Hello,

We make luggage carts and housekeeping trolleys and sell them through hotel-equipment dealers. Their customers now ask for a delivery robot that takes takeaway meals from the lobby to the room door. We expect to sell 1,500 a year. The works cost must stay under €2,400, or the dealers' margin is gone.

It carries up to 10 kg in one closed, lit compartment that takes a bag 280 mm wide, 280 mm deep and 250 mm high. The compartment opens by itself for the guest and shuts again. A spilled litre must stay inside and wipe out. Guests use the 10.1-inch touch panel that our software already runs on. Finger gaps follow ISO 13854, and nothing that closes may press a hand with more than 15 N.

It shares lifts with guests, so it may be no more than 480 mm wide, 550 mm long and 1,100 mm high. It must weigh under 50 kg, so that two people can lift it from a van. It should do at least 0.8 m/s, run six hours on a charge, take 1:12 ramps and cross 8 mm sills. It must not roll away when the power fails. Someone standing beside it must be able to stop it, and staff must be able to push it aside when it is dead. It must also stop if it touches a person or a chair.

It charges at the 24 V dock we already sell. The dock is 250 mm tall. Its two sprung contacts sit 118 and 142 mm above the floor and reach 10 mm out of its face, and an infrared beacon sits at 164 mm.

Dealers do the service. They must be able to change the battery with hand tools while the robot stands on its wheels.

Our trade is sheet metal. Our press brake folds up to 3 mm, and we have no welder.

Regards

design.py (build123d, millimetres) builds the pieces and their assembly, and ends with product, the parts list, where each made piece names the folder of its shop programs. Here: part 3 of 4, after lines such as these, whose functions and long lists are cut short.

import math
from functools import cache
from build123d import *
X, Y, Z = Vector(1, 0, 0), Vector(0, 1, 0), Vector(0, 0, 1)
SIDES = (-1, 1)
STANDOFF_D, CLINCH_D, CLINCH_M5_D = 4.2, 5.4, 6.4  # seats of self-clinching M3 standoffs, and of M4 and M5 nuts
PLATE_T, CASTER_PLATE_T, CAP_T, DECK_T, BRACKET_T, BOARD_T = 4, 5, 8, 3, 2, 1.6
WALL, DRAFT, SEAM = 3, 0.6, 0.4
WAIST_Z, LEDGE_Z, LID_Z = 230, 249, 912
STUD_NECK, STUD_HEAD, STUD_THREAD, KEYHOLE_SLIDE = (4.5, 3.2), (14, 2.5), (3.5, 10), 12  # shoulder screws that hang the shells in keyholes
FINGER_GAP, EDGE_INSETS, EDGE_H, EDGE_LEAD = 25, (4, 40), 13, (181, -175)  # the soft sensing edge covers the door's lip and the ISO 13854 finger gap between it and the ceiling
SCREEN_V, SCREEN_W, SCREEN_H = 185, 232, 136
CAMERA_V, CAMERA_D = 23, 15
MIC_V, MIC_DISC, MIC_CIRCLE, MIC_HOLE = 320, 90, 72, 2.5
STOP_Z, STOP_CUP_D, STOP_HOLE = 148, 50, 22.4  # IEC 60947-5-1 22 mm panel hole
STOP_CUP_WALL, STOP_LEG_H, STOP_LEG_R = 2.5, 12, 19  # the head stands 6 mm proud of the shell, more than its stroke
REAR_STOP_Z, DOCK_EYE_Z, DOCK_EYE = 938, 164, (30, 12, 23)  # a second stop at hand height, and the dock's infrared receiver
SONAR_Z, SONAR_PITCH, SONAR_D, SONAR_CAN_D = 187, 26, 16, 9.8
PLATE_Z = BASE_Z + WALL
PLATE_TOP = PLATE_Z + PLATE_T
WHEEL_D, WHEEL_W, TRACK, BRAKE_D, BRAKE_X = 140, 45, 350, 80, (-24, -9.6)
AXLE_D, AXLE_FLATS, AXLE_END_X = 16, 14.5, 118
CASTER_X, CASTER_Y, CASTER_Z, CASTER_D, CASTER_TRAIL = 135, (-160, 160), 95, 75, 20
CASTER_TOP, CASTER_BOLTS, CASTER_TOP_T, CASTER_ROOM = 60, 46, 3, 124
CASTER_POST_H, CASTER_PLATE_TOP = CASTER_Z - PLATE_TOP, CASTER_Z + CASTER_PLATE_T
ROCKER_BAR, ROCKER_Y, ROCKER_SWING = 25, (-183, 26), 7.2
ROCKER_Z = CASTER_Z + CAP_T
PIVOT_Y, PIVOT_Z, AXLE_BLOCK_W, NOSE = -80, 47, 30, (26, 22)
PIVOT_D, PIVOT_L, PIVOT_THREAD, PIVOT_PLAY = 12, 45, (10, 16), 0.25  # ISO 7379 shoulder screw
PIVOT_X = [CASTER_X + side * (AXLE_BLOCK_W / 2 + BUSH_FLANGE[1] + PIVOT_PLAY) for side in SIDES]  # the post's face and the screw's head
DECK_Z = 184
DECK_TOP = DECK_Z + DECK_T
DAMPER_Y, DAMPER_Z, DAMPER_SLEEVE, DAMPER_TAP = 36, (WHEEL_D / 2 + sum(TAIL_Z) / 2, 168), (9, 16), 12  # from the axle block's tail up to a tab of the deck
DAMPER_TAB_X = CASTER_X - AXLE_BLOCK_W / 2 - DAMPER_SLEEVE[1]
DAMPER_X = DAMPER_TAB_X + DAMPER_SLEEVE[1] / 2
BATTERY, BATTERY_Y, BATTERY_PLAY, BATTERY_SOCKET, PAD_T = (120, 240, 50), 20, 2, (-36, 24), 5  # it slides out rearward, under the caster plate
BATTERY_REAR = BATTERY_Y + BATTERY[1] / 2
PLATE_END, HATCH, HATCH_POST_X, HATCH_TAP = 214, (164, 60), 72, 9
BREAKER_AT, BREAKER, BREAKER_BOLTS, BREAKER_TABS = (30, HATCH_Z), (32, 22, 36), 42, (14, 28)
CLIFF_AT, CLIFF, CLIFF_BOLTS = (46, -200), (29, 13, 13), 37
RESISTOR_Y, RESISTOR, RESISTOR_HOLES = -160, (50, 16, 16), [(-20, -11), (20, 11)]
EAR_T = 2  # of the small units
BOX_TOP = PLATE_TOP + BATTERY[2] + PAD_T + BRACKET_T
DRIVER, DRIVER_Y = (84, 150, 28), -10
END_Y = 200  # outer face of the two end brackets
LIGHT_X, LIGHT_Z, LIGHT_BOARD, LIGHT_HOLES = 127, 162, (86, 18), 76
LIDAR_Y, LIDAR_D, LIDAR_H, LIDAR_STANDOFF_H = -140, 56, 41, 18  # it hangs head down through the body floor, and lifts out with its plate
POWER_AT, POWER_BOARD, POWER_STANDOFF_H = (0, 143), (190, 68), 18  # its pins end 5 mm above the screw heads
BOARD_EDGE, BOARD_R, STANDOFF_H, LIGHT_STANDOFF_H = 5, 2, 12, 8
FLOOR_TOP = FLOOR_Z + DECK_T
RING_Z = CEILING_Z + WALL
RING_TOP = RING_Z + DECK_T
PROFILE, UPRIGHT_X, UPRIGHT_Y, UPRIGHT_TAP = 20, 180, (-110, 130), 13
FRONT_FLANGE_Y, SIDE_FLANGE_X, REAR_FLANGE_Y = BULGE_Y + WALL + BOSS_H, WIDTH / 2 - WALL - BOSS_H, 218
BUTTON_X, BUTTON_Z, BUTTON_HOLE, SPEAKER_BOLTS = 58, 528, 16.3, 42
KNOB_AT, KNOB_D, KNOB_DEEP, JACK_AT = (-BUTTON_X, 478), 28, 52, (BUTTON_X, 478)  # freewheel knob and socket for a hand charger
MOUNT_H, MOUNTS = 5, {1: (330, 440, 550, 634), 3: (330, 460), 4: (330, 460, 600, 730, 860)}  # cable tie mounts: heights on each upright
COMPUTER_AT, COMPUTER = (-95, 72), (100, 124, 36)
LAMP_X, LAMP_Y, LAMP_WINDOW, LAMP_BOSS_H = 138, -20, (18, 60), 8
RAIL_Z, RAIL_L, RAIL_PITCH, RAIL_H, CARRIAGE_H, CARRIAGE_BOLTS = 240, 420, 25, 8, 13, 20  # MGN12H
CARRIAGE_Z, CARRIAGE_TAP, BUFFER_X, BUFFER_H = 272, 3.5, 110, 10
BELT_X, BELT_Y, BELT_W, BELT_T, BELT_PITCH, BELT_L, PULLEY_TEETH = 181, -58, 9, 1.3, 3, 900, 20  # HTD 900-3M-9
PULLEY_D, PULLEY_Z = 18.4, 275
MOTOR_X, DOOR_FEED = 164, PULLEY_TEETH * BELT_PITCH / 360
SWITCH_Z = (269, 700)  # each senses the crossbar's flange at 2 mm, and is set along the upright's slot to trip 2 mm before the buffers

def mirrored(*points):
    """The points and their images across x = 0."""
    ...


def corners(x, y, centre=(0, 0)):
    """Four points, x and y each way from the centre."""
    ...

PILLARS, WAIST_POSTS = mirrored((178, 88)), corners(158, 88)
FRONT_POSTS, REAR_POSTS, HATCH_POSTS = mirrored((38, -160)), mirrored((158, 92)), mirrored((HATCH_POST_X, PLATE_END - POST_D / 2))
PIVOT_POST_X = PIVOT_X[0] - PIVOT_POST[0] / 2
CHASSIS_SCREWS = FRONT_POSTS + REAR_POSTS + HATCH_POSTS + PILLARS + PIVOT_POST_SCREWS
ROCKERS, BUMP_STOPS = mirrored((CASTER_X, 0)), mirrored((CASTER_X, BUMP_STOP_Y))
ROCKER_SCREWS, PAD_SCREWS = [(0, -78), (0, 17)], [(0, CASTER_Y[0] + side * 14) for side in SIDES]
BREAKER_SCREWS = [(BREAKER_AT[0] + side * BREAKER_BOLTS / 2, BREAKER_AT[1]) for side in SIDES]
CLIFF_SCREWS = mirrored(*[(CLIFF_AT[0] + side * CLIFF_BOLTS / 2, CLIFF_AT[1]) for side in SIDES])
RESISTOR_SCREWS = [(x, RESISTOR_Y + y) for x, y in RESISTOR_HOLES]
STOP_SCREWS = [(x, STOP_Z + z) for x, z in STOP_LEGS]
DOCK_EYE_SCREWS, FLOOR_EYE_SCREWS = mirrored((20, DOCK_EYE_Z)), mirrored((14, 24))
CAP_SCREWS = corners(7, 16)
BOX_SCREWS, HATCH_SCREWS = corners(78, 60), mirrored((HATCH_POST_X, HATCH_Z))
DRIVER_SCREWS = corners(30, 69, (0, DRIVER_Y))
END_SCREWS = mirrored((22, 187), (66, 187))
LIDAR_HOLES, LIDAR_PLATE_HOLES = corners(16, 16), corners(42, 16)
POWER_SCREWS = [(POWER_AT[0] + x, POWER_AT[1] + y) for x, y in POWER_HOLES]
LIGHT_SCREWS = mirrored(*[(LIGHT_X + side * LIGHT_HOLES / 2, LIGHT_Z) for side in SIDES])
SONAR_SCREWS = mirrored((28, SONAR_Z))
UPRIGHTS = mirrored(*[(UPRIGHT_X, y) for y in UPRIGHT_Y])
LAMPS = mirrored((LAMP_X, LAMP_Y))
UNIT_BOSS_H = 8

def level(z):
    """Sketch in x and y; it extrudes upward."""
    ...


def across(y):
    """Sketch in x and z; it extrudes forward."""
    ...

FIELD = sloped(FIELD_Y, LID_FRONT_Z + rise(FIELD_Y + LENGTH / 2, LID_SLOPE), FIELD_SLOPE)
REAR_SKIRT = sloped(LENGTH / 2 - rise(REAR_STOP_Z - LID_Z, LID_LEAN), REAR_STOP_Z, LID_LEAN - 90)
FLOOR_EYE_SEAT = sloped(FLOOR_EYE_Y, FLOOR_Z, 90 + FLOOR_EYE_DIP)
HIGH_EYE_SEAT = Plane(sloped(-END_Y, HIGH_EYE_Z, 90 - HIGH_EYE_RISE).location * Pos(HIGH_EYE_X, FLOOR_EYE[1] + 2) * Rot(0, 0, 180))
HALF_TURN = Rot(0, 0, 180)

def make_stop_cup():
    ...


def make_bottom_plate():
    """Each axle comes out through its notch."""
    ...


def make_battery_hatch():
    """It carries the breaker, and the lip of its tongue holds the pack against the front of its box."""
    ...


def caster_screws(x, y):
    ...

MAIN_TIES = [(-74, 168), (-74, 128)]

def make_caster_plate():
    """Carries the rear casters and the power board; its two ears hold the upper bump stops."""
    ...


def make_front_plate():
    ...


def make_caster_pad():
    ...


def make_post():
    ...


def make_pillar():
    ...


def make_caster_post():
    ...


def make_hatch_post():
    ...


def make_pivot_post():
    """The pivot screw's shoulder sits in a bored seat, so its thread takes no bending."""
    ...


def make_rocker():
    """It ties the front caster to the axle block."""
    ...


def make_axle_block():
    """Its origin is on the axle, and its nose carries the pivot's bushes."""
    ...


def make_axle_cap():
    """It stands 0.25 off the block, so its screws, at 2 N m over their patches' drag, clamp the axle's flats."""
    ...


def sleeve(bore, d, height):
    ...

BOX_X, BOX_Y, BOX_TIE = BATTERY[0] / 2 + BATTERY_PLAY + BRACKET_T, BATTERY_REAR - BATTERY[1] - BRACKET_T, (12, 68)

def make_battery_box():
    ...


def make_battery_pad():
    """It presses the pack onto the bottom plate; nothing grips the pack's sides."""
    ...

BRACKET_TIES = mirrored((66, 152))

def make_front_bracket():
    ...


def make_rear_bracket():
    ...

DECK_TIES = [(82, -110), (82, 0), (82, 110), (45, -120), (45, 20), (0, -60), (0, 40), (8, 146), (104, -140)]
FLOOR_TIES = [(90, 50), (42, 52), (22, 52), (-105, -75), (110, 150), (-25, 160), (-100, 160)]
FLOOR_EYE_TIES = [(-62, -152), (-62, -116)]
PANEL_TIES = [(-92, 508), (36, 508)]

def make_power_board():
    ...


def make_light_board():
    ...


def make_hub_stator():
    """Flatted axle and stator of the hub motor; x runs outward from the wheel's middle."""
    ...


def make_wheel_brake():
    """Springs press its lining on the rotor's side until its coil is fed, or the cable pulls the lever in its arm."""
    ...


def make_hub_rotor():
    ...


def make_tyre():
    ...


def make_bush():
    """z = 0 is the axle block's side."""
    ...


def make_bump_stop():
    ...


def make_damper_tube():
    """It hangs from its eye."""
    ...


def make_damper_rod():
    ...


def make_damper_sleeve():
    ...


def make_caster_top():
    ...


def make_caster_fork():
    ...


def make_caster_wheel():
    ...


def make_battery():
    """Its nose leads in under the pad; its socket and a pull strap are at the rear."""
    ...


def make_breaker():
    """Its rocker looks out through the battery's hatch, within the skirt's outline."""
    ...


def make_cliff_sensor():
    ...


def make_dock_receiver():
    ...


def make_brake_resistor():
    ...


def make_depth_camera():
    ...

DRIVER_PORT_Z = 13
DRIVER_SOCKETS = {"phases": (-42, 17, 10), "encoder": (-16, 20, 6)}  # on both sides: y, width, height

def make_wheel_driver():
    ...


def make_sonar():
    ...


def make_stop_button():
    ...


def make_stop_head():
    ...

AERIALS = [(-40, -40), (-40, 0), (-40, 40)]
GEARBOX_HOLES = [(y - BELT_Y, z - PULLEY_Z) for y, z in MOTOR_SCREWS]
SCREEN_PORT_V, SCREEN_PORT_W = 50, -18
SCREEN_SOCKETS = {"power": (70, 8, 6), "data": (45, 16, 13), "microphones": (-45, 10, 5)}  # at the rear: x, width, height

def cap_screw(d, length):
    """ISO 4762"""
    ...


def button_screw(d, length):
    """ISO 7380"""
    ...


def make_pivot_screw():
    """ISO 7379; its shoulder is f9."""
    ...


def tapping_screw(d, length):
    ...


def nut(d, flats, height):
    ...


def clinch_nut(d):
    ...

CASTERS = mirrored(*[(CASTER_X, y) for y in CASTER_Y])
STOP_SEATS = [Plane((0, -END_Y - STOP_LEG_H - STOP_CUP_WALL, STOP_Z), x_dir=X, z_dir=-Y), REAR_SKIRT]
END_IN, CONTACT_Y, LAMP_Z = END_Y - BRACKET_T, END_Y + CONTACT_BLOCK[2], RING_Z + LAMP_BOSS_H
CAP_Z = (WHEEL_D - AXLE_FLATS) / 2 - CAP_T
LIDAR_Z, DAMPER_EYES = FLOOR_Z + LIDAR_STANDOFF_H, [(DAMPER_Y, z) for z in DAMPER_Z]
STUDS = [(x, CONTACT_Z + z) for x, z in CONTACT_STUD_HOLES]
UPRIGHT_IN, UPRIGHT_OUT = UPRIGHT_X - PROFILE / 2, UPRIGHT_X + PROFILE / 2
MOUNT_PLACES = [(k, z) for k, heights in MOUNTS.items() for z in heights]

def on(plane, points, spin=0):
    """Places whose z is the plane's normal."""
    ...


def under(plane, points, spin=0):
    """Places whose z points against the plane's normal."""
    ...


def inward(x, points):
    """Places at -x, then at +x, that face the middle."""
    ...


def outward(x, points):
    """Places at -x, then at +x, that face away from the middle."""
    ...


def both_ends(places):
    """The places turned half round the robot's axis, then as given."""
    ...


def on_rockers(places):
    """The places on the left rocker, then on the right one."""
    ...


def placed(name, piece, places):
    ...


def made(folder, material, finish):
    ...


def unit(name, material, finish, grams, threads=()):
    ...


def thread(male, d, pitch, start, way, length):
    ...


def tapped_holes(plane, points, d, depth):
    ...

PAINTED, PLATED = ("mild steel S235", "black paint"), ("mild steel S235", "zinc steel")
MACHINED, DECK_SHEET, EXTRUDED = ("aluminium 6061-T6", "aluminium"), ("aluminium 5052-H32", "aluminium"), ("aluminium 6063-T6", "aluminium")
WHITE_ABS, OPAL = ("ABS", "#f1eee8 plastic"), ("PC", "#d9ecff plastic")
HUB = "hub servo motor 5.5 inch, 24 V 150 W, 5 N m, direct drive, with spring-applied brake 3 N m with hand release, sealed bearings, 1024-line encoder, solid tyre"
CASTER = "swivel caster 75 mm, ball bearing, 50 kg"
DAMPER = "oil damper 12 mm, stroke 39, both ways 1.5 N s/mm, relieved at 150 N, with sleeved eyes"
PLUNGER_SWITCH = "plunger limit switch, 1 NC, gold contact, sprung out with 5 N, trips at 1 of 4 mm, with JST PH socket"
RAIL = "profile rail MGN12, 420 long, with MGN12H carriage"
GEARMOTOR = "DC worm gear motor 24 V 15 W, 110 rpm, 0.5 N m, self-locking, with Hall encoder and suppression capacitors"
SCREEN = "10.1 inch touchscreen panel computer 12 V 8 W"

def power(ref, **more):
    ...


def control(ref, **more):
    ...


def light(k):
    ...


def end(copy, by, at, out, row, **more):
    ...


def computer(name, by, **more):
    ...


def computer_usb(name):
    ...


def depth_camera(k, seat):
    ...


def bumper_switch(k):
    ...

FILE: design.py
def driver(by, x, y, out, **more):
    return end("Wheel driver-1", by, (x, DRIVER_Y + y, BOX_TOP + DRIVER_PORT_Z), out, out.cross(Z), **more)


def in_lid(x, v, w):
    return list(FIELD.from_local_coords((x, v, w)))


def screen(name, by):
    return end("Touchscreen-1", by, in_lid(SCREEN_SOCKETS[name][0], SCREEN_V + SCREEN_PORT_V, SCREEN_PORT_W - WALL), FIELD.y_dir, X)


def button(name, side):
    return end(f"{name} button-1", "JST XH 2", (side * BUTTON_X, REAR_FLANGE_Y - 26, BUTTON_Z), -Y, X)


def stop(k):
    seat = STOP_SEATS[k - 1]
    return end(f"Stop button-{k}", "JST XH 4", seat.from_local_coords((0, 0, -36)), -seat.z_dir, X)


def breaker(row):
    return end("Breaker-1", "spade 6.3", (BREAKER_AT[0] - BREAKER[0] / 2, PLATE_END - BREAKER_TABS[row], BREAKER_AT[1]), -X, Z, pitch=10)


def sonar(k, side):
    return end(f"Sonar-{k}", "JST PH 4", (0, side * (END_IN + STANDOFF_H - 6), SONAR_Z - 7.5), -side * Y, X)


def tie(copy, at, way, **more):
    return {"tie": copy, "at": list(at), "along": list(way), **more}


def tape(copy, at, way):
    return {"by": "tape", "on": copy, "at": list(at), "along": list(way)}


def deck_tie(k, z, **more):
    return tie("Lidar deck-1", (*DECK_TIES[k], z), Y, **more)


def floor_tie(k, d, **more):
    return tie("Body floor-1", (*FLOOR_TIES[k], FLOOR_TOP + d / 2), Y if k < 3 else X, **more)


def mount_ties(upright, d):
    x, y = UPRIGHTS[upright - 1]
    return {f"m{i}": tie(f"Tie mount-{i}", (x, y + PROFILE / 2 + MOUNT_H + d / 2, z), Z) for i, (k, z) in enumerate(MOUNT_PLACES, 1) if k == upright}


def bracket_ties(name, side):
    return {hold: tie(f"{name} bracket-1", (x, side * (END_IN - 1), z), X) for hold, (x, z) in zip(("left tie", "right tie"), BRACKET_TIES)}


def straight(a, b, size, *nets, first=1):
    """Pin to pin; each net as (name, colour, amps)."""
    return [[net, f"{a}.{pin}", f"{b}.{pin}", f"{size} {colour}", amps] for pin, (net, colour, amps) in enumerate(nets, first)]


def sensor_wires(board, first, sensor, *nets):
    """From a board's pins, first onward, to all pins of a sensor; each net as (name, colour)."""
    return [[net, f"{board}.{first + i}", f"{sensor}.{1 + i}", f"AWG26 {colour}", 0.03] for i, (net, colour) in enumerate(nets)]


def light_wires(lamp, plus, minus, feed="+12V", switched="LIGHTS"):
    return [[feed, f"board.{plus}", f"{lamp}.1", "AWG26 red", 0.15], [f"{switched}>GND", f"board.{minus}", f"{lamp}.2", "AWG26 white", 0.15]]


def hub_harness(name, k, side):
    x = side * (DRIVER[0] / 2 + 2)
    signals = {"+5V": "red", "GND": "black", "A": "white", "B": "grey", "HALL_U": "yellow", "HALL_V": "green", "HALL_W": "blue"}
    pins = {net: [side * AXLE_END_X, 2.4 * (i - 1), WHEEL_D / 2 - 1] for i, net in enumerate("UVW")}
    pins |= {net: [side * AXLE_END_X, 1.2 * (i - 3), WHEEL_D / 2 + 1] for i, net in enumerate(signals)}
    pins |= {net: [side * AXLE_END_X, 1.6 * i - 0.8, WHEEL_D / 2 + 2.4] for i, net in enumerate(("BRAKE+", "BRAKE-"))}
    return {"name": f"{name} hub motor", "after": "Power board screw-1",
            "ends": {"hub": end(f"Hub stator-{k}", "lead", (side * AXLE_END_X, 0, WHEEL_D / 2), -side * X, Y, pins=pins),
                     "phases": driver("MR30", x, DRIVER_SOCKETS["phases"][0], side * X), "encoder": driver("JST XH 7", x, DRIVER_SOCKETS["encoder"][0], side * X),
                     "brake": power(f"J{8 + k}")},
            "holds": {"tie": tie("Battery box-1", (side * (BOX_X + 3.9), *BOX_TIE), Y), "tape": tape("Battery box-1", (side * 53, 50, BOX_TOP + 1.4), Y)},
            "runs": [{"via": ["hub", 175, [side * 92, 12, 60], [side * 90, 48, 48], [side * 80, 72, 60], "tie"], "cover": "braid"},
                     ["tie", 75, [side * 70, -20, 91], "encoder"], ["tie", 95, [side * 76, -42, 87], "phases"],
                     ["tie", 95, [side * 69, -4, 83], [side * 58, 18, 97], "tape", 145, [side * 66, 92, 128], "brake"]],
            "wires": [[net, f"hub.{net}", f"phases.{i}", f"AWG18 silicone {colour}", 7] for i, (net, colour) in enumerate(zip("UVW", ("yellow", "green", "blue")), 1)]
            + [[net, f"hub.{net}", f"encoder.{i}", f"AWG26 silicone {colour}", 0.05] for i, (net, colour) in enumerate(signals.items(), 1)]
            + [["VBRAKE", "hub.BRAKE+", "brake.1", "AWG24 silicone orange", 0.3], ["GND", "hub.BRAKE-", "brake.2", "AWG24 silicone brown", 0.3]]}


def usb_lead(name, a, b, *run):
    return {"name": name, "after": "Module screw-1", "ends": {"a": a, "b": b}, "runs": [{"via": ["a", *run, "b"], "cover": "twisted"}],
            "wires": straight("a", "b", "AWG28", ("+5V", "red", 0.3), ("D-", "white", 0.01), ("D+", "green", 0.01), ("GND", "black", 0.3))}


# Buttons, knob, sensing edge and speaker come with short leads that end in sockets; these are placed at their backs
DRIVER_REAR_Y, MODULE_PORT_W = DRIVER[1] / 2 - 11, -WALL - UNIT_BOSS_H - BOARD_T - 2.2

# Rails
#   VBAT    battery, 24 V, through the two-pole 15 A breaker; charged from the rear bars through a 5 A fuse and two diodes in parallel,
#           or by a 2 A hand charger through the charge socket, a diode and VKEY. Every fuse is a polymer one that resets itself
#   VSW     VBAT through a 3 A fuse (VKEY) and the power button: the three 12 V converters and the stop chain
#   COIL    VSW through the rear stop button, the freewheel knob and the front stop button in series: the coils of the three relays, and the brakes, 0.65 A
#   VDRIVE  VBAT through two 16 A relays in series: wheel driver, 10 A. A third relay precharges through 10 ohm across the second; the controller reads both sides
#           of the second before it closes it, and so finds a welded contact. From 31 V the driver's chopper loads the brake resistor
#   VBRAKE  COIL through the controller's switch, or VKEY while the release button is held: two wheel brakes, 0.3 A each, on without power
#           unless the freewheel knob is pulled
#   VDOOR   VDRIVE through a 2 A fuse, VKEY while the release button is held, or VSW while the sensing edge sends the door back:
#           door bridge, limited to 0.78 A up and 0.29 A down
#   +12V    on the power board, through a 1 A fuse: four base lights 0.3 A; on the control board, 2 A: computer 1.3 A, end switches through a 0.5 A fuse
#   +12V_HEAD  on the control board, 2 A: screen 0.7 A, bay lamps 0.15 A through a 0.5 A fuse
#   +5V, +3V3  regulators on the control board, 0.5 A: sonars, cliff sensors, dock receiver, microcontroller, CAN, inertial sensor, door encoder
#   GND     tied to the frame by one plated screw hole of the control board
# Loads and inputs
#   hub motors, encoders and Hall sensors: wheel driver, by the two hub motor harnesses; the driver by CAN in the signal harness
#   wheel brakes: power board J9 and J10, by the hub motor harnesses; release button: power board J4, trunk
#   door motor and encoder: control board J3, door harness; end switches: J4; sensing edge: J12, head harness
#   six bumper switches in series: control board J13, bumper harness; charge socket: power board J11, trunk
#   front sonar and cliff sensors: control board J5; rear sonar and dock receiver: J10; both by the signal harness; dock contact: J6, trunk
#   front stop button: power board J5, front harness; rear one: control board J11, head harness; their second contacts tell the controller
#   lidar and both depth cameras: computer, USB; camera and microphones: screen, USB; screen: computer, Ethernet in the head harness
HARNESSES = [
    {"name": "Battery", "after": "Battery-1",
     "ends": {"breaker": breaker(1), "pack": end("Battery-1", "XT60", (BATTERY_SOCKET[0], BATTERY_REAR + 2, PLATE_TOP + BATTERY_SOCKET[1]), Y, X)},
     "runs": [["breaker", 145, [-22, 180, 76], [-48, 186, 70], [-46, 202, 52], [-34, 184, 46], "pack"]],
     "wires": straight("breaker", "pack", "AWG14 silicone", ("BAT-", "black", 12), ("BAT+", "red", 12))},
    {"name": "Main supply", "after": "Caster plate screw-1",
     "ends": {"breaker": breaker(0), "board": power("J1", after="Power board screw-1")},
     "holds": {name: tie("Caster plate-1", (*at, CASTER_Z - 3.2), Y) for name, at in zip(("rear tie", "front tie"), MAIN_TIES)},
     "runs": [["breaker", 210, [-18, 204, 76], [0, 204, 88], [22, 186, 88], [0, 166, 88], [-52, 190, 90], "rear tie", 41, "front tie"],  # a loop over the breaker lets the hatch come out and lie aside
              {"via": ["front tie", 140, [-74, 106, 87], [-74, 92, 102], [-76, 98, 150], "board"], "cover": "sleeve"}],  # sleeved round the caster plate's edge
     "wires": straight("board", "breaker", "AWG14 silicone", ("GND", "black", 12), ("VBAT", "red", 12))},
    {"name": "Drive supply", "after": "Power board screw-1",
     "ends": {"board": power("J2"), "driver": driver("Mega-Fit 2", -14, DRIVER_REAR_Y, Y)},
     "runs": [["driver", 110, [-14, 92, 125], [-14, 104, 160], "board"]],
     "wires": straight("board", "driver", "AWG14 silicone", ("GND", "black", 10), ("VDRIVE", "red", 10))},
    {"name": "Brake resistor", "after": "Caster plate screw-1",
     "ends": {"driver": driver("JST VH 2", 0, -DRIVER_REAR_Y, -Y), "resistor": end("Brake resistor-1", "lead", (0, RESISTOR_Y + RESISTOR[1] / 2, CASTER_PLATE_TOP + 8), Y, X)},
     "runs": [["driver", 75, "resistor"]],
     "wires": straight("driver", "resistor", "AWG18 silicone", ("VDRIVE", "red", 4.6), ("CHOPPER", "white", 4.6))},
    hub_harness("Left", 1, -1),
    hub_harness("Right", 2, 1),
    {"name": "Charging", "after": "End bracket screw-1",
     "ends": {"board": power("J3", after="Power board screw-1"),
              **{name: end(f"Contact stud-{k}", "ring M4", (STUDS[k - 1][0], CONTACT_Y - WALL, STUDS[k - 1][1]), X, -Y) for name, k in (("minus", 1), ("plus", 3))}},
     "runs": [["board", 125, [-50, 176, 142], [-5, 196, 122], "minus"], ["board", 125, [-52, 174, 148], [-5, 196, 141], "plus"]],
     "wires": [["CHARGE", "board.1", "plus.1", "AWG18 silicone red", 4], ["GND", "board.2", "minus.1", "AWG18 silicone black", 4]]},
    {"name": "Rear lights", "after": "Power board screw-1",
     "ends": {"board": power("J6"), "left": light(3), "right": light(4)},
     "holds": bracket_ties("Rear", 1),
     "runs": [["board", 80, [35, 186, 150], "right tie", 75, [110, 184, 157], "right"], ["board", 105, [-25, 186, 156], "left tie", 75, [-110, 184, 157], "left"]],
     "wires": light_wires("left", 1, 3) + light_wires("right", 2, 4)},
    {"name": "Front", "after": "Deck screw-1",
     "ends": {"board": power("J5"), "left": light(2), "right": light(1), "stop": stop(1)},
     "holds": {**{f"{name} tie": deck_tie(k, DECK_Z - 2.5) for k, name in enumerate(("front", "middle", "rear"))}, **bracket_ties("Front", -1),
               "tape": tape("Lidar deck-1", (0, -138, DECK_Z - 1.4), X)},
     "runs": [{"via": ["board", 100, [66, 155, 165], "rear tie", 111, "middle tie", 111, "front tie"], "cover": "braid"}, ["front tie", 130, [60, -140, 166], [14, -150, 150], "stop"],
              ["front tie", 120, [48, -180, 158], "right tie", 75, [110, -184, 159], "right"], ["front tie", 100, [50, -136, 174], "tape", 105, [-42, -178, 160], "left tie", 75, [-110, -184, 159], "left"]],
     "wires": straight("board", "stop", "AWG24", ("CHAIN", "orange", 0.7), ("COIL", "brown", 0.7), ("STOP_LOOP", "yellow", 0.01), ("GND", "black", 0.01))
     + light_wires("left", 7, 5) + light_wires("right", 8, 6)},

    {"name": "Upper depth camera", "after": "Deck screw-1",
     "ends": {"camera": depth_camera(2, HIGH_EYE_SEAT), "computer": computer("high eye", "USB-A", after="Computer screw-1")},
     "holds": {name: deck_tie(k, DECK_TOP + 1.8) for name, k in (("corner tie", 8), ("front tie", 5), ("rear tie", 6))},
     "runs": [["camera", 80, [103, -185, 192], "corner tie", 145, [52, -100, 191], "front tie", 101, "rear tie", 125, [12, 88, 215], [10, 88, 245], "computer"]],
     "cables": [{"kind": "USB cable", "d": 3.5, "from": "camera", "to": "computer", "amps": 0.5}]},
    {"name": "Depth camera", "after": "Waist post screw-5",
     "ends": {"camera": depth_camera(1, FLOOR_EYE_SEAT), "computer": computer_usb("floor eye")},
     "holds": {name: tie("Body floor-1", (x, y, FLOOR_TOP + 1.8), Y) for name, (x, y) in zip(("front tie", "rear tie"), FLOOR_EYE_TIES)},
     "runs": [["camera", 75, "front tie", 36.2, "rear tie", 115, "computer"]],
     "cables": [{"kind": "USB cable", "d": 3.5, "from": "camera", "to": "computer", "amps": 0.5}]},
    {"name": "Lidar", "after": "Lidar plate screw-1",
     "ends": {"lidar": end("Lidar-1", "lead", (0, LIDAR_Y + LIDAR_D / 2, LIDAR_Z - 7), Y, X), "computer": computer_usb("lidar")},
     "runs": [["lidar", 135, [-40, -82, 243], "computer"]],
     "cables": [{"kind": "USB cable", "d": 3.5, "from": "lidar", "to": "computer", "amps": 0.5}]},
    {"name": "Bumper", "after": "Deck screw-1",
     "ends": {"board": control("J13", after="Control board screw-1"), **{f"s{k}": bumper_switch(k) for k in range(1, 7)}},
     "holds": {name: tape("Lidar deck-1", (x, y, DECK_TOP + 1.2), way) for name, x, y, way in (
         ("right", 30, 56, X), ("left", -56, 28, X), ("right rear", 112, 84, Y), ("right front", 122, -30, Y), ("left rear", -112, 84, Y), ("left front", -78, -96, Y))},
     "runs": [["board", 290, [52, 30, 268], [50, 84, 250], [48, 88, 200], [54, 66, 194], "right", 100, "left", 105, "left rear", 60, "s4"],
              ["right", 100, "right rear", 60, "s2"], ["right rear", 100, [102, 140, 191], "s3"], ["right", 150, [92, 10, 190], "right front", 115, [124, -98, 191], "s1"],
              ["left", 145, "left front", 95, "s6"], ["left front", 95, [-110, -114, 191], "s5"]],
     "wires": [[net, a, b, "AWG26 violet", 0.01] for net, a, b in (
         ("BUMPER", "board.1", "s1.1"), *[(f"BUMPER_{k}", f"s{k}.2", f"s{k + 1}.1") for k in range(1, 6)], ("GND", "s6.2", "board.2"))]},
    {"name": "Computer", "after": "Computer screw-1",
     "ends": {"board": control("J7"), "computer": computer("control", "JST XH 5")},
     "runs": [["board", 85, [-25, 5, 275], "computer"]],
     "wires": straight("board", "computer", "AWG22", ("+12V", "red", 1.3), ("GND", "black", 1.3), ("TX", "white", 0.01), ("RX", "green", 0.01), ("GND", "black", 0.01))},
    {"name": "Door", "after": "Computer screw-1",
     "ends": {"board": control("J3"), "motor": end("Door motor-1", "JST XH 6", (MOTOR_X - 34, BELT_Y, PULLEY_Z + 101), -X, Y)},
     "runs": [{"via": ["board", 150, [85, -52, 345], "motor"], "cover": "braid"}],
     "wires": straight("board", "motor", "AWG24", ("MOTOR_A", "red", 1), ("MOTOR_B", "white", 1), ("+3V3", "blue", 0.02), ("GND", "black", 0.02), ("ENC_A", "yellow", 0.01), ("ENC_B", "green", 0.01))},
    {"name": "End switches", "after": "Computer screw-1",
     "ends": {"board": control("J4"), **{name: end(f"End switch-{k}", "lead", (-UPRIGHT_OUT - 3.5, UPRIGHT_Y[0] + 8, SWITCH_Z[k - 1]), Y, Z) for k, name in enumerate(("open", "shut"), 1)}},
     "holds": {"tie": floor_tie(3, 4), **mount_ties(1, 2.6)},
     "runs": [["board", 115, [-35, -65, 272], "tie", 118, [-170, -72, 262], "open"], ["tie", 135, [-160, -85, 270], "m1", 111, "m2", 111, "m3", 85, "m4", 85, [-188, -80, 686], "shut"]],
     "cables": [{"kind": "3x0.08 cable", "d": 2.6, "from": "board", "to": name, "cores": [[net, str(first + i), str(1 + i), colour, 0.02] for i, (net, colour) in enumerate((("+12V_SENSE", "brown"), (name.upper(), "black"), ("GND", "blue")))]}
                for name, first in (("open", 1), ("shut", 4))]},
    {"name": "Signals", "after": "End bracket screw-1",
     "ends": {"driver": driver("JST PH 3", 14, DRIVER_REAR_Y, Y), "sonar": sonar(1, -1), "rear sonar": sonar(2, 1), "dock": end("Dock receiver-1", "JST GH 4", (0, END_Y, DOCK_EYE_Z), -Y, X),
              **{name: end(f"Cliff sensor-{k}", "JST PH 3", (side * CLIFF_AT[0], CLIFF_AT[1] + CLIFF[1] / 2 + 1, PLATE_TOP + 9), Y, X, keyed="labelled left and right")
                 for name, k, side in (("left cliff", 1, -1), ("right cliff", 2, 1))},
              **{name: control(ref, after="Control board screw-1") for name, ref in (("can", "J2"), ("front", "J5"), ("rear", "J10"))}},
     "holds": {"below": {"at": [24, 92, 172], "along": list(Z)}, "board tie": floor_tie(2, 5.6, after="Control board screw-1"),
               **{name: deck_tie(k, DECK_Z - 2, after="Deck screw-1") for name, k in (("front tie", 3), ("rear tie", 4), ("dock tie", 7))},
               "floor tape": tape("Bottom plate-1", (0, -150, PLATE_TOP + 1.6), Y), "box tape": tape("Battery box-1", (18, BOX_Y - 1.6, BOX_TOP - 15), Z)},
     "runs": [{"via": ["driver", 95, [20, 84, 122], "below"], "cover": "twisted"}, {"via": ["below", 112, [24, 90, 230], [23, 78, 246], "board tie"], "cover": "braid"},
              {"via": ["board tie", 65, [27, 26, 266], "can"], "cover": "twisted"}, ["board tie", 125, [28, 5, 284], "front"], ["board tie", 140, [30, 0, 292], "rear"],
              ["sonar", 102, [35, -170, 178], "front tie", 141, "rear tie", 98, [32, 76, 158], "below"],
              ["left cliff", 70, [-20, -178, 38], "floor tape", 80, [12, -116, 44], "box tape", 145, [30, -120, 135], [44, -142, 168], "front tie"], ["right cliff", 70, [20, -178, 38], "floor tape"],
              ["rear sonar", 60, "dock tie", 80, [18, 108, 156], "below"], ["dock", 60, "dock tie"]],
     "wires": straight("can", "driver", "AWG26", ("CANH", "yellow", 0.05), ("CANL", "green", 0.05), ("GND", "black", 0.05))
     + sensor_wires("front", 1, "sonar", ("+5V", "red"), ("TRIG", "white"), ("ECHO", "blue"), ("GND", "black"))
     + sensor_wires("front", 5, "left cliff", ("+5V", "red"), ("CLIFF_L", "grey"), ("GND", "black"))
     + sensor_wires("front", 8, "right cliff", ("+5V", "red"), ("CLIFF_R", "violet"), ("GND", "black"))
     + sensor_wires("rear", 1, "rear sonar", ("+5V", "red"), ("REAR_TRIG", "white"), ("REAR_ECHO", "blue"), ("GND", "black"))
     + sensor_wires("rear", 5, "dock", ("+3V3", "orange"), ("BEACON_L", "grey"), ("BEACON_R", "violet"), ("GND", "black"))},
    {"name": "Trunk", "after": "Bay deck screw-8",
     "ends": {"supply": power("J7"), "key": power("J4"), "relays": power("J8"), "link": control("J1"), "input": control("J6"), "audio": computer("audio", "JST PH 2"),
              "charger": power("J11"), "socket": end("Charge socket-1", "solder", (JACK_AT[0], REAR_FLANGE_Y - 13, JACK_AT[1]), -Y, X, pitch=4),
              "freewheel": end("Freewheel knob-1", "JST PH 2", (KNOB_AT[0] - 7, REAR_FLANGE_Y - 36, KNOB_AT[1]), -X, Y),
              "power": button("Power", 1), "release": button("Release", -1), "speaker": end("Speaker-1", "JST PH 2", (0, REAR_FLANGE_Y - DECK_T - 22, BUTTON_Z - 10), -Y, X)},
     "holds": {"below": {"at": [40, 100, 172], "along": list(Z)}, "above": {"at": [40, 100, 232], "along": list(Z)},
               "board tie": floor_tie(1, 7.6), "floor tie": floor_tie(5, 4), "corner tie": floor_tie(6, 4),
               **mount_ties(3, 4), **{name: tie("Bay deck-1", (x, REAR_FLANGE_Y - DECK_T - 2, z), X) for name, (x, z) in zip(("panel tie", "button tie"), PANEL_TIES)}},
     "runs": [["supply", 60, "below"], ["key", 70, "below"], ["relays", 55, "below"], ["charger", 60, "below"],
              {"via": ["below", 62, "above", 68, [39, 84, 252], "board tie"], "cover": "braid"},
              ["board tie", 70, [45, 26, 270], "link"], ["board tie", 100, [45, 18, 282], "input"],
              ["above", 115, [36, 125, 256], [10, 156, 242], "floor tie"], ["audio", 135, [-15, 100, 266], [5, 130, 268], [0, 156, 244], "floor tie"],
              {"via": ["floor tie", 76, "corner tie", 132, [-122, 160, 253], [-170, 152, 290], "m5", 131, "m6", 142, [-150, 190, 505], "panel tie"], "cover": "braid"},
              ["panel tie", 90, [-60, 185, 505], [-58, 174, 518], "release"], ["panel tie", 120, [-45, 190, 503], [-12, 174, 512], "speaker"],
              ["panel tie", 134, [0, 204, 500], "button tie", 95, [72, 185, 508], [62, 172, 522], "power"],
              ["button tie", 95, [70, 196, 500], [64, 182, 484], "socket"], ["panel tie", 75, [-72, 204, 498], [-84, 188, 484], "freewheel"]],
     "wires": straight("supply", "link", "AWG22", ("VSW", "red", 1.8), ("GND", "black", 1.2), ("VDOOR", "orange", 1), ("GND", "black", 1), ("STOP_LOOP", "yellow", 0.01), ("LIGHT_ON", "white", 0.01), ("GAUGE", "grey", 0.01))
     + [["CHAIN", "input.1", "freewheel.1", "AWG24 orange", 0.7], ["FREEWHEEL>CHAIN", "freewheel.2", "relays.1", "AWG24 orange", 0.7]]
     + straight("relays", "input", "AWG24", ("PRECHARGE", "white", 0.01), ("DRIVE_ON", "green", 0.01), ("BRAKE_OFF", "blue", 0.01), ("DRIVE_V", "grey", 0.01),
                ("DOCKED", "brown", 0.01), ("RELEASE", "violet", 0.01), first=2)
     + straight("charger", "socket", "AWG22", ("HAND_CHARGE", "red", 2), ("GND", "black", 2))
     + straight("key", "power", "AWG22", ("VKEY", "red", 2), ("VSW", "orange", 2))
     + [["VKEY", "key.3", "release.1", "AWG22 red", 1.4], ["VREL", "key.4", "release.2", "AWG22 violet", 1.4]]
     + straight("audio", "speaker", "AWG24", ("SPK+", "brown", 1), ("SPK-", "blue", 1))},
    {"name": "Head", "after": "Strip screw-4",
     "ends": {"board": control("J8"), "computer": computer("screen", "RJ45"), "power": screen("power", "JST XH 2"), "data": screen("data", "RJ45"), "left": light(5), "right": light(6),
              "chain": control("J11"), "stop": stop(2), "sense": control("J12"), "edge": end("Sensing edge-1", "JST PH 2", (*EDGE_LEAD, LID_Z), Z, X)},
     "holds": {"board tie": floor_tie(0, 4.8), "floor tie": floor_tie(4, 7), **mount_ties(4, 7),
               "ring tape": tape("Top ring-1", (168, 85, RING_TOP + 1.6), Y), "edge tape": tape("Top ring-1", (164, -100, RING_TOP + 1.2), Y),
               "side tape": tape("Top ring-1", (178, -10, RING_TOP + 1.2), Y), "stop tape": tape("Bay ceiling-1", (70, 160, RING_Z + 1.7), X),
               **{f"{name} tape": tape("Bay ceiling-1", (side * 60, LAMP_Y, RING_Z + 0.8), X) for name, side in (("left", -1), ("right", 1))}},
     "runs": [["board", 95, [85, 5, 275], "board tie", 118, [84, 130, 240], "floor tie"], ["computer", 140, [60, 145, 245], "floor tie"],
              {"via": ["floor tie", 128, [168, 146, 275], "m7", 131, "m8", 141, "m9", 131, "m10", 131, "m11"], "cover": "braid"},
              ["m11", 250, [175, 157, 908], [150, 125, 940], [65, 95, 940], "data"], ["m11", 230, [177, 154, 908], [150, 115, 934], [85, 70, 936], "power"],
              ["chain", 80, [80, 18, 268], "board tie"], ["m11", 180, [174, 163, 908], [150, 172, 926], [110, 176, 918], "stop tape", 110, [20, 150, 930], "stop"],
              ["m11", 138, [181, 158, 908], [174, 135, 922], "ring tape", 125, [152, -12, 930], "right"],
              ["sense", 170, [70, -20, 280], "board tie"], ["ring tape", 99, "side tape", 94, "edge tape", 95, [166, -150, 916], [176, -168, 923], "edge"],
              ["right", 95, [122, LAMP_Y, 922], "right tape", 121, "left tape", 100, [-122, LAMP_Y, 922], "left"]],
     "wires": straight("board", "power", "AWG22", ("+12V_HEAD", "red", 0.7), ("GND", "black", 0.7)) + light_wires("right", 3, 4, "+12V_LAMPS>+12V", "LAMPS")
     + straight("right", "left", "AWG28", ("+12V", "red", 0.1), ("GND", "white", 0.1))
     + straight("chain", "stop", "AWG24", ("VSW", "red", 0.7), ("CHAIN", "orange", 0.7), ("STOP", "green", 0.01), ("STOP_LOOP", "yellow", 0.01))
     + straight("sense", "edge", "AWG26", ("EDGE", "grey", 0.01), ("GND", "black", 0.01)),
     "cables": [{"kind": "Cat6", "d": 3.8, "from": "computer", "to": "data", "amps": 0.1}]},
    usb_lead("Camera", end("Camera-1", "JST GH 4", in_lid(0, CAMERA_V + 10, MODULE_PORT_W), FIELD.y_dir, X),
             end("Touchscreen-1", "JST GH 4", in_lid(0, SCREEN_V - 31, -15 - WALL), -FIELD.y_dir, X), 120),
    usb_lead("Microphones", end("Microphone array-1", "JST GH 4", in_lid(0, MIC_V - 30, MODULE_PORT_W), -FIELD.y_dir, X), screen("microphones", "JST GH 4"), 75),
]

# The screws' patches are dry nylon (DIN 267-28): adhesive ones would crack the ABS.
PIECES = {
    "Bottom plate": made("bottom_plate", *PAINTED),
    "Post": made("post", *MACHINED),
    "Pillar": made("pillar", *MACHINED),
    "Caster post": made("caster_post", *MACHINED),
    "Hatch post": made("hatch_post", *MACHINED),
    "Pivot post": made("pivot_post", *MACHINED),
    "Chassis screw": {"bought": "ISO4762 M6x16 with nylon thread lock patch"},
    "Caster plate": made("caster_plate", *PAINTED),
    "Front plate": made("front_plate", *PAINTED),
    "Caster plate screw": {"bought": "ISO4762 M6x16 with nylon thread lock patch"},
    "Caster top": unit(CASTER, "steel", "zinc steel", 90),
    "Caster fork": unit(CASTER, "steel", "zinc steel", 180),
    "Caster wheel": unit(CASTER, "polyurethane", "dark grey plastic", 125),
    "Caster screw": {"bought": "ISO7380 M5x8 with nylon thread lock patch"},
    "Hub stator": unit(HUB, "steel", "steel", 1500),
    "Wheel brake": unit(HUB, "steel", "blackened steel", 450),
    "Hub rotor": unit(HUB, "aluminium", "aluminium", 1100),
    "Tyre": unit(HUB, "rubber", "black rubber", 300),
    "Rocker": made("rocker", *MACHINED),
    "Pivot screw": unit("shoulder screw ISO 7379 12 x 45, M10, with nylon thread lock patch", "steel", "blackened steel", 66, [thread(True, PIVOT_THREAD[0], 1.5, (0, 0, -PIVOT_L), -Z, PIVOT_THREAD[1])]),
    "Caster pad": made("caster_pad", *PLATED),
    "Caster pad screw": {"bought": "ISO4762 M5x30 with nylon thread lock patch"},
    "Axle block": made("axle_block", *MACHINED),
    "Axle block screw": {"bought": "ISO4762 M6x35 with nylon thread lock patch"},
    "Bush": unit("flanged plain bush 12 x 14 x 12, PTFE-lined bronze", "bronze", "bronze", 5),
    "Axle cap": made("axle_cap", *PLATED),
    "Axle screw": {"bought": "ISO4762 M6x20 with nylon thread lock patch"},
    "Bump stop": unit("rubber buffer 20 x 8 with steel stud M6 x 6", "rubber", "black rubber", 7, [thread(True, 6, 1, (0, 0, 0), -Z, 6)]),
    "Damper tube": unit(DAMPER, "steel", "black paint", 38),
    "Damper rod": unit(DAMPER, "steel", "steel", 14),
    "Damper sleeve": unit(DAMPER, "steel", "zinc steel", 7),
    "Damper screw": {"bought": "ISO4762 M5x25 with nylon thread lock patch"},
    "Damper nut": {"bought": "CLINCH M5"},
    "Battery": unit("lithium battery pack 24 V 20 Ah with protection BMS, thermistor, XT60 socket and pull strap", "plastic", "#1f6fd0 plastic", 2900),
    "Breaker": unit("two-pole thermal circuit breaker and isolator switch, 15 A, 50 V DC", "plastic", "black plastic", 35),
    "Breaker screw": {"bought": "ISO7380 M3x6 with nylon thread lock patch"},
    "Battery box": made("battery_box", *PLATED),
    "Battery pad": made("battery_pad", "foam", "black foam"),
    "Box screw": {"bought": "ISO7380 M4x6 with nylon thread lock patch"},
    "Battery hatch": made("battery_hatch", "mild steel S235", "#f1eee8 paint"),
    "Hatch screw": {"bought": "ISO7380 M4x10 with nylon thread lock patch", "finish": "zinc steel"},
    "Wheel driver": unit("two-channel hub servo driver 24 V, 2 x 15 A, CANopen, with brake chopper", "aluminium", "black paint", 430),
    "Driver screw": {"bought": "ISO7380 M4x8 with nylon thread lock patch"},
    "Brake resistor": unit("aluminium-housed resistor 6.8 ohm 50 W, with leads", "aluminium", "aluminium", 35),
    "Resistor screw": {"bought": "ISO7380 M3x6 with nylon thread lock patch"},
    "Power board": made("power_board", "FR4", "green plastic"),
    "Power standoff": {"bought": "STANDOFF M3x18"},
    "Power board screw": {"bought": "ISO7380 M3x6 with nylon thread lock patch"},
    "Front bracket": made("front_bracket", *PAINTED),
    "Rear bracket": made("rear_bracket", *PAINTED),
    "End bracket screw": {"bought": "ISO7380 M4x8 with nylon thread lock patch"},
    "Light standoff": {"bought": "STANDOFF M3x8"},
    "Light board": made("light_board", "FR4", "white plastic"),
    "Light screw": {"bought": "ISO7380 M3x6 with nylon thread lock patch"},
    "Sonar standoff": {"bought": "STANDOFF M3x12"},
    "Sonar": unit("ultrasonic ranger module 5 V, 40 kHz", "plastic", "black plastic", 10),
    "Sonar screw": {"bought": "ISO7380 M3x6 with nylon thread lock patch"},
    "Cliff sensor": unit("infrared cliff sensor 5 V, 20 to 150 mm, open collector", "plastic", "black plastic", 5),
    "Cliff sensor screw": {"bought": "ISO7380 M3x6 with nylon thread lock patch"},
    "Dock receiver": unit("two-channel infrared dock receiver module 3.3 V, 38 kHz", "plastic", "black plastic", 8),
    "Dock receiver screw": {"bought": "ISO7380 M3x6 with nylon thread lock patch"},
    "Depth camera": unit("time-of-flight depth camera module 5 V, with USB lead", "plastic", "black plastic", 22, tapped_holes(Plane.XY, FLOOR_EYE_SCREWS, 3, 7)),
    "Depth camera screw": {"bought": "ISO7380 M3x8 with nylon thread lock patch"},
    "Stop cup": made("stop_cup", *WHITE_ABS),
    "Stop cup screw": {"bought": "TAPPING 2.9x9.5"},
    "Stop button": unit("emergency stop button 22 mm, latching at 22 N, 2 NC, 24 V 3 A", "plastic", "#a81c22 plastic", 32, [thread(True, 22, 1, (0, 0, 0), -Z, 16), thread(False, 12, 1, (0, 0, 11), -Z, 9)]),
    "Stop head": unit("screw-on mushroom head 34 mm, M12 x 1", "plastic", "#a81c22 plastic", 8, [thread(True, 12, 1, (0, 0, 11), -Z, 7)]),
    "Stop nut": unit("panel nut M22 x 1", "brass", "nickel", 7, [thread(False, 22, 1, (0, 0, 0), Z, 4)]),
    "Contact block": made("contact_block", "PC-ABS V0", "black plastic"),
    "Contact block screw": {"bought": "TAPPING 3.5x13"},
    "Charging bar": made("charging_bar", "brass C260", "nickel"),
    "Contact stud": {"bought": "STUD M4x15"},
    "Contact nut": {"bought": "ISO4032 M4"},
    "Terminal nut": {"bought": "ISO10511 M4"},
    "Lidar deck": made("lidar_deck", *DECK_SHEET),
    "Deck screw": {"bought": "ISO4762 M6x16 with nylon thread lock patch"},
    "Waist post screw": {"bought": "ISO4762 M6x16 with nylon thread lock patch"},
    "Lidar": unit("2D lidar scanner 56 mm, 5 V, 360 degrees, 12 m, with USB lead", "plastic", "black plastic", 110, tapped_holes(Plane.XY, LIDAR_HOLES, 3, 7)),
    "Lidar screw": {"bought": "ISO4762 M3x8 with nylon thread lock patch"},
    "Lidar plate": made("lidar_plate", *PLATED),
    "Lidar standoff": {"bought": "STANDOFF M3x18"},
    "Lidar plate screw": {"bought": "ISO7380 M3x6 with nylon thread lock patch"},
    "Grommet": unit("oval rubber grommet 76 x 40 for 3 mm sheet", "rubber", "black rubber", 5),
    "Clinch nut": {"bought": "CLINCH M4"},
    "Base shell": made("base_shell", *WHITE_ABS),
    "Base screw": {"bought": "ISO7380 M4x8 with nylon thread lock patch"},
    "Bumper spacer": unit("steel spacer 4.2 x 6 x 3", "steel", "zinc steel", 0.34),
    "Bumper washer": unit("mudguard washer 4.3 x 20 x 1.25", "stainless steel", "stainless steel", 3),
    "Bumper switch": unit(PLUNGER_SWITCH, "plastic", "black plastic", 5),
    "Bumper plunger": unit(PLUNGER_SWITCH, "POM", "white plastic", 0.6),
    "Bumper switch screw": {"bought": "ISO7380 M3x12 with nylon thread lock patch"},
    "Right lens": made("right_lens", *OPAL),
    "Left lens": made("left_lens", *OPAL),
    "Base top": made("base_top", *WHITE_ABS),
    "Base top screw": {"bought": "ISO7380 M4x8 with nylon thread lock patch"},
    "Waist ring": made("waist_ring", *WHITE_ABS),
    "Waist ring screw": {"bought": "ISO7380 M4x8 with nylon thread lock patch"},
    "Front shell": made("front_shell", *WHITE_ABS),
    "Front shell screw": {"bought": "ISO7380 M4x8 with nylon thread lock patch"},
    "Left shell": made("left_shell", *WHITE_ABS),
    "Right shell": made("right_shell", *WHITE_ABS),
    "Shell stud": unit("thread-forming shoulder screw 3.5 x 10, shoulder 4.5 x 3.2, head 14", "steel", "zinc steel", 4, [thread(True, STUD_THREAD[0], -1.3, (0, 0, 0), -Z, STUD_THREAD[1])]),
    "Rear shell": made("rear_shell", *WHITE_ABS),
    "Rear shell screw": {"bought": "ISO7380 M4x8 with nylon thread lock patch", "finish": "zinc steel"},
    "Slot seal": made("slot_seal", "rubber EPDM", "black rubber"),
    "Bay liner": made("bay_liner", *WHITE_ABS),
    "Edge strip": made("edge_strip", *EXTRUDED),
    "Strip screw": {"bought": "ISO7380 M4x12 with nylon thread lock patch"},
    "Bay ceiling": made("bay_ceiling", *WHITE_ABS),
    "Ceiling screw": {"bought": "ISO7380 M4x8 with nylon thread lock patch", "finish": "zinc steel"},
    "Diffuser": made("diffuser", "acrylic", "#dffcff plastic"),
    "Lamp screw": {"bought": "TAPPING 2.9x9.5"},
    "Door seal": unit("self-adhesive silicone lip seal 6 x 5, 40 Shore A, by the metre", "silicone", "grey rubber", 6),
    "Sensing edge": unit("set of three self-adhesive miniature safety edges 12 x 13, wired in series, each trips under 10 N, 8.2 kohm end resistor, with lead", "silicone", "#d8d8d4 rubber", 100),
    "Door": made("door", *WHITE_ABS),
    "Door screw": unit("thread-forming shoulder screw 3.5 x 10, shoulder 4.5 x 2.3, head 9", "steel", "zinc steel", 2, [thread(True, STUD_THREAD[0], -1.3, (0, 0, 0), -Z, STUD_THREAD[1])]),
    "Lid": made("lid", *WHITE_ABS),
    "Lid screw": {"bought": "TAPPING 3.5x13"},
    "Touchscreen": unit(SCREEN, "plastic", "black plastic", 520),
    "Screen glass": unit(SCREEN, "glass", "#7db9f5 plastic", 120),
    "Screen gasket": made("screen_gasket", "foam", "black foam"),
    "Screen screw": {"bought": "TAPPING 2.9x9.5"},
    "Camera": unit("USB camera module 5 V", "plastic", "black plastic", 8),
    "Camera window": made("camera_window", "acrylic", "clear"),
    "Microphone array": unit("USB six-microphone array module 5 V", "plastic", "black plastic", 25),
    "Module screw": {"bought": "TAPPING 2.9x9.5"},
    "Body floor": made("body_floor", *DECK_SHEET),
    "Upright": made("upright", *EXTRUDED),
    "Upright screw": {"bought": "ISO7380 M5x12 with nylon thread lock patch"},
    "Bay deck": made("bay_deck", *DECK_SHEET),
    "Bay deck screw": {"bought": "ISO7380 M5x8 with nylon thread lock patch"},
    "Slot nut M5": unit("spring-ball T-slot nut M5, slot 6", "steel", "zinc steel", 2, [thread(False, 5, 0.8, (0, 0, -0.6), -Z, 4.2)]),
    "Tie mount": unit("cable tie mount clip, slot 6", "PA6", "black plastic", 1),
    "Top ring": made("top_ring", *DECK_SHEET),
    "Control board": made("control_board", "FR4", "green plastic"),
    "Control standoff": {"bought": "STANDOFF M3x12"},
    "Control board screw": {"bought": "ISO7380 M3x6 with nylon thread lock patch"},
    "Computer": unit("fanless navigation computer 12 V 12 W with 4G, Wi-Fi and lift radio", "aluminium", "dark grey paint", 600, [thread(True, 6.35, 0.7, (x, y, COMPUTER[2] - 6), Z, 8) for x, y in AERIALS]),
    "Computer screw": {"bought": "ISO7380 M4x8 with nylon thread lock patch"},
    "Aerial": unit("SMA rod aerial", "plastic", "black plastic", 10, [thread(False, 6.35, 0.7, (0, 0, 0), Z, 10)]),
    "Power button": unit("latching push switch 16 mm, 24 V 5 A", "stainless steel", "stainless steel", 18, [thread(True, 16, 1, (0, 0, 0), -Z, 12)]),
    "Release button": unit("momentary push switch 16 mm, 24 V 5 A", "stainless steel", "stainless steel", 18, [thread(True, 16, 1, (0, 0, 0), -Z, 12)]),
    "Freewheel knob": unit("twist-lock pull control 16 mm, with twin Bowden cables and 1 NC contact 24 V 3 A", "plastic", "black plastic", 60, [thread(True, 16, 1, (0, 0, 0), -Z, 12)]),
    "Charge socket": {"bought": "JACK 5.5x2.1"},
    "Charge socket nut": unit("panel nut M8 x 1", "brass", "nickel", 1, [thread(False, 8, 1, (0, 0, 0), Z, 2.5)]),
    "Button nut": unit("panel nut M16 x 1", "brass", "nickel", 3, [thread(False, 16, 1, (0, 0, 0), Z, 3)]),
    "Speaker": unit("loudspeaker 52 mm, 4 ohm 5 W", "steel", "black paint", 70),
    "Speaker screw": {"bought": "ISO7380 M3x6 with nylon thread lock patch"},
    "Rail": unit(RAIL, "steel", "steel", 270),
    "Carriage": unit(RAIL, "steel", "steel", 54, tapped_holes(across(-CARRIAGE_H), corners(CARRIAGE_BOLTS / 2, CARRIAGE_BOLTS / 2), 3, -CARRIAGE_TAP)),
    "Rail screw": {"bought": "ISO4762 M3x8 with nylon thread lock patch"},
    "Slot nut M3": unit("spring-ball T-slot nut M3, slot 6", "steel", "zinc steel", 2, [thread(False, 3, 0.5, (0, 0, -0.6), -Z, 4.2)]),
    "Crossbar": made("crossbar", *PAINTED),
    "Carriage screw": {"bought": "ISO4762 M3x6 with nylon thread lock patch"},
    "Left arm": made("left_arm", *PAINTED),
    "Right arm": made("right_arm", *PAINTED),
    "Arm screw": {"bought": "ISO7380 M4x8 with nylon thread lock patch"},
    "Buffer": {"bought": "FOOT 22x10"},
    "Motor bracket": made("motor_bracket", *PLATED),
    "Motor bracket screw": {"bought": "ISO7380 M4x8 with nylon thread lock patch"},
    "Door motor": unit(GEARMOTOR, "steel", "zinc steel", 340, tapped_holes(Plane.YZ, GEARBOX_HOLES, 4, -8)),
    "Motor shaft": unit(GEARMOTOR, "steel", "steel", 40),
    "Motor screw": {"bought": "ISO7380 M4x8 with nylon thread lock patch"},
    "Pulley": unit("timing pulley HTD 3M, 20 teeth, 8 mm D bore", "aluminium", "aluminium", 11, [thread(False, 3, 0.5, (-9.5, 3, 0), Y, 5)]),
    "Set screw": {"bought": "ISO4026 M3x4 with nylon thread lock patch"},
    "Belt": unit("toothed belt HTD 900-3M-9, 3 mm pitch", "rubber", "black rubber", 20),
    "Idler plate": made("idler_plate", *PLATED),
    "Idler plate screw": {"bought": "ISO7380 M5x8 with nylon thread lock patch"},
    "Idler": made("idler", *MACHINED),
    "Bearing inner": {"bought": "BEARING 695"},
    "Bearing outer": {"bought": "BEARING 695"},
    "Idler spacer": unit("steel spacer 5.2 x 7 x 7", "steel", "zinc steel", 1),
    "Idler screw": {"bought": "ISO4762 M5x30"},
    "Idler nut": {"bought": "ISO10511 M5"},
    "Idler shim": unit("shim ring 5.2 x 7 x 1", "steel", "steel", 0.13),
    "Belt block": made("belt_block", *MACHINED),
    "Belt block screw": {"bought": "ISO7380 M4x8 with nylon thread lock patch"},
    "Belt plate": unit("toothed clamp plate for HTD 3M belts, 9 wide", "aluminium", "aluminium", 5),
    "Belt plate screw": {"bought": "ISO4762 M3x10 with nylon thread lock patch"},
    "End switch": unit("flat inductive proximity sensor 12 V, NPN, 4 mm", "plastic", "#e07818 plastic", 12),
    "End switch screw": {"bought": "ISO4762 M3x8 with nylon thread lock patch"},
}

if __name__ == "__main__":
    assembly = Compound(children=[
        *placed("Bottom plate", make_bottom_plate(), [Pos(0, 0, PLATE_Z)]),  # Bottom plate
        *placed("Post", make_post(), on(level(DECK_TOP), WAIST_POSTS)),  # Post
        *placed("Pillar", make_pillar(), on(level(PLATE_TOP), PILLARS)),  # Pillar
        *placed("Caster post", make_caster_post(), on(level(PLATE_TOP), FRONT_POSTS + REAR_POSTS)),  # Caster post
        *placed("Hatch post", make_hatch_post(), on(level(PLATE_TOP), HATCH_POSTS)),  # Hatch post
        *placed("Pivot post", make_pivot_post(), [Pos(-PIVOT_POST_X, PIVOT_Y, PLATE_TOP) * HALF_TURN, Pos(PIVOT_POST_X, PIVOT_Y, PLATE_TOP)]),  # Pivot post
        *placed("Chassis screw", cap_screw(6, 16), under(level(PLATE_Z), CHASSIS_SCREWS)),  # Chassis screw
        *placed("Caster plate", make_caster_plate(), [Pos(0, 0, CASTER_Z)]),  # Caster plate
        *placed("Front plate", make_front_plate(), [Pos(0, 0, CASTER_Z)]),  # Front plate
        *placed("Caster plate screw", cap_screw(6, 16), on(level(CASTER_PLATE_TOP), FRONT_POSTS + REAR_POSTS + HATCH_POSTS)),  # Caster plate screw
        *placed("Caster top", make_caster_top(), on(level(0), CASTERS)),  # Caster top
        *placed("Caster fork", make_caster_fork(), on(level(0), CASTERS)),  # Caster fork
        *placed("Caster wheel", make_caster_wheel(), [Pos(x, y + CASTER_TRAIL, CASTER_D / 2) for x, y in CASTERS]),  # Caster wheel
        *placed("Caster screw", button_screw(5, 8), under(level(CASTER_Z - CASTER_TOP_T), [p for c in CASTERS for p in caster_screws(*c)])),  # Caster screw
        *placed("Hub stator", make_hub_stator(), both_ends([Pos(TRACK / 2, 0, WHEEL_D / 2)])),  # Hub stator
        *placed("Wheel brake", make_wheel_brake(), both_ends([Pos(TRACK / 2, 0, WHEEL_D / 2)])),  # Wheel brake
        *placed("Hub rotor", make_hub_rotor(), both_ends([Pos(TRACK / 2, 0, WHEEL_D / 2)])),  # Hub rotor
        *placed("Tyre", make_tyre(), both_ends([Pos(TRACK / 2, 0, WHEEL_D / 2)])),  # Tyre
        *placed("Rocker", make_rocker(), on(level(ROCKER_Z), ROCKERS)),  # Rocker
        *placed("Bush", make_bush(), on_rockers(outward(AXLE_BLOCK_W / 2, [(PIVOT_Y, PIVOT_Z)]))),  # Bush
        *placed("Pivot screw", make_pivot_screw(), outward(PIVOT_X[1], [(PIVOT_Y, PIVOT_Z)])),  # Pivot screw
        *placed("Caster pad", make_caster_pad(), on(level(CASTER_Z), ROCKERS)),  # Caster pad
        *placed("Caster pad screw", cap_screw(5, 30), on_rockers(on(level(ROCKER_Z + ROCKER_BAR), PAD_SCREWS))),  # Caster pad screw
        *placed("Axle block", make_axle_block(), on(level(WHEEL_D / 2), ROCKERS)),  # Axle block
        *placed("Axle block screw", cap_screw(6, 35), on_rockers(on(level(ROCKER_Z + ROCKER_BAR), ROCKER_SCREWS))),  # Axle block screw
        *placed("Axle cap", make_axle_cap(), on(level(CAP_Z), ROCKERS)),  # Axle cap
        *placed("Axle screw", cap_screw(6, 20), on_rockers(under(level(CAP_Z), CAP_SCREWS))),  # Axle screw
        *placed("Bump stop", make_bump_stop(), on(level(PLATE_TOP), BUMP_STOPS) + under(level(CASTER_Z), BUMP_STOPS)),  # Bump stop
        *placed("Damper tube", make_damper_tube(), on(level(DAMPER_Z[1]), mirrored((DAMPER_X, DAMPER_Y)))),  # Damper tube
        *placed("Damper rod", make_damper_rod(), on(level(DAMPER_Z[0]), mirrored((DAMPER_X, DAMPER_Y)))),  # Damper rod
        *placed("Damper sleeve", make_damper_sleeve(), [Pos(side * DAMPER_X, *eye) for eye in DAMPER_EYES for side in SIDES]),  # Damper sleeve
        *placed("Damper screw", cap_screw(5, 25), inward(DAMPER_TAB_X, DAMPER_EYES[:1]) + outward(DAMPER_TAB_X + DAMPER_SLEEVE[1], DAMPER_EYES[1:])),  # Damper screw
        *placed("Damper nut", clinch_nut(5), inward(DAMPER_TAB_X - DECK_T, DAMPER_EYES[1:])),  # Damper nut
        *placed("Battery", make_battery(), [Pos(0, BATTERY_Y, PLATE_TOP)]),  # Battery
        *placed("Breaker", make_breaker(), on(across(PLATE_END), [BREAKER_AT])),  # Breaker
        *placed("Breaker screw", button_screw(3, 6), on(across(PLATE_END - EAR_T), BREAKER_SCREWS)),  # Breaker screw
        *placed("Battery box", make_battery_box(), [Pos(0, 0, PLATE_TOP)]),  # Battery box
        *placed("Battery pad", make_battery_pad(), under(level(BOX_TOP - BRACKET_T), [(0, BATTERY_Y)], 90)),  # Battery pad
        *placed("Box screw", button_screw(4, 6), on(level(PLATE_TOP + BRACKET_T), BOX_SCREWS)),  # Box screw
        *placed("Battery hatch", make_battery_hatch(), [Pos()]),  # Battery hatch
        *placed("Hatch screw", button_screw(4, 10), under(across(PLATE_END + BRACKET_T), HATCH_SCREWS)),  # Hatch screw
        *placed("Wheel driver", make_wheel_driver(), [Pos(0, DRIVER_Y, BOX_TOP)]),  # Wheel driver
        *placed("Driver screw", button_screw(4, 8), on(level(BOX_TOP + 3), DRIVER_SCREWS)),  # Driver screw
        *placed("Brake resistor", make_brake_resistor(), [Pos(0, RESISTOR_Y, CASTER_PLATE_TOP)]),  # Brake resistor
        *placed("Resistor screw", button_screw(3, 6), on(level(CASTER_PLATE_TOP + EAR_T), RESISTOR_SCREWS)),  # Resistor screw
        *placed("Power board", make_power_board(), [Pos(*POWER_AT, CASTER_Z + POWER_STANDOFF_H)]),  # Power board
        *placed("Power standoff", sleeve(3, STANDOFF_D, POWER_STANDOFF_H), on(level(CASTER_Z), POWER_SCREWS)),  # Power standoff
        *placed("Power board screw", button_screw(3, 6), on(level(CASTER_Z + POWER_STANDOFF_H + BOARD_T), POWER_SCREWS)),  # Power board screw
        *placed("Front bracket", make_front_bracket(), [HALF_TURN]),  # Front bracket

        *placed("Rear bracket", make_rear_bracket(), [Pos()]),  # Rear bracket
        *placed("End bracket screw", button_screw(4, 8), both_ends(on(level(CASTER_PLATE_TOP + BRACKET_T), END_SCREWS))),  # End bracket screw
        *placed("Light standoff", sleeve(3, STANDOFF_D, LIGHT_STANDOFF_H), both_ends(under(across(END_IN), LIGHT_SCREWS))),  # Light standoff
        *placed("Light board", make_light_board(), both_ends(under(across(END_IN + LIGHT_STANDOFF_H), mirrored((LIGHT_X, LIGHT_Z)))) + under(level(LAMP_Z + BOARD_T), LAMPS, 90)),  # Light board
        *placed("Light screw", button_screw(3, 6), both_ends(under(across(END_IN + LIGHT_STANDOFF_H + BOARD_T), LIGHT_SCREWS))),  # Light screw
        *placed("Sonar standoff", sleeve(3, STANDOFF_D, STANDOFF_H), both_ends(under(across(END_IN), SONAR_SCREWS))),  # Sonar standoff
        *placed("Sonar", make_sonar(), both_ends(under(across(END_IN + STANDOFF_H), [(0, SONAR_Z)], 180))),  # Sonar
        *placed("Sonar screw", button_screw(3, 6), both_ends(under(across(END_IN + STANDOFF_H + BOARD_T), SONAR_SCREWS))),  # Sonar screw
        *placed("Cliff sensor", make_cliff_sensor(), on(level(PLATE_TOP), mirrored(CLIFF_AT))),  # Cliff sensor
        *placed("Cliff sensor screw", button_screw(3, 6), on(level(PLATE_TOP + EAR_T), CLIFF_SCREWS)),  # Cliff sensor screw
        *placed("Dock receiver", make_dock_receiver(), under(across(END_Y), [(0, DOCK_EYE_Z)])),  # Dock receiver
        *placed("Dock receiver screw", button_screw(3, 6), under(across(END_Y + EAR_T), DOCK_EYE_SCREWS)),  # Dock receiver screw
        *placed("Depth camera", make_depth_camera(), [FLOOR_EYE_SEAT.location, HIGH_EYE_SEAT.location]),  # Depth camera
        *placed("Depth camera screw", button_screw(3, 8), under(FLOOR_EYE_SEAT.offset(-DECK_T), FLOOR_EYE_SCREWS) + under(HIGH_EYE_SEAT.offset(-BRACKET_T), FLOOR_EYE_SCREWS)),  # Depth camera screw
        *placed("Stop cup", make_stop_cup(), on(across(-END_Y - STOP_LEG_H), [(0, STOP_Z)])),  # Stop cup
        *placed("Stop cup screw", tapping_screw(2.9, 9.5), under(across(-END_IN), STOP_SCREWS)),  # Stop cup screw
        *placed("Stop button", make_stop_button(), [seat.location for seat in STOP_SEATS]),  # Stop button
        *placed("Stop head", make_stop_head(), [seat.location for seat in STOP_SEATS]),  # Stop head
        *placed("Stop nut", nut(22, 26, 4), under(STOP_SEATS[0].offset(-STOP_CUP_WALL), [(0, 0)]) + under(REAR_SKIRT.offset(-WALL * REAR_SKIRT.z_dir.Y), [(0, 0)])),  # Stop nut
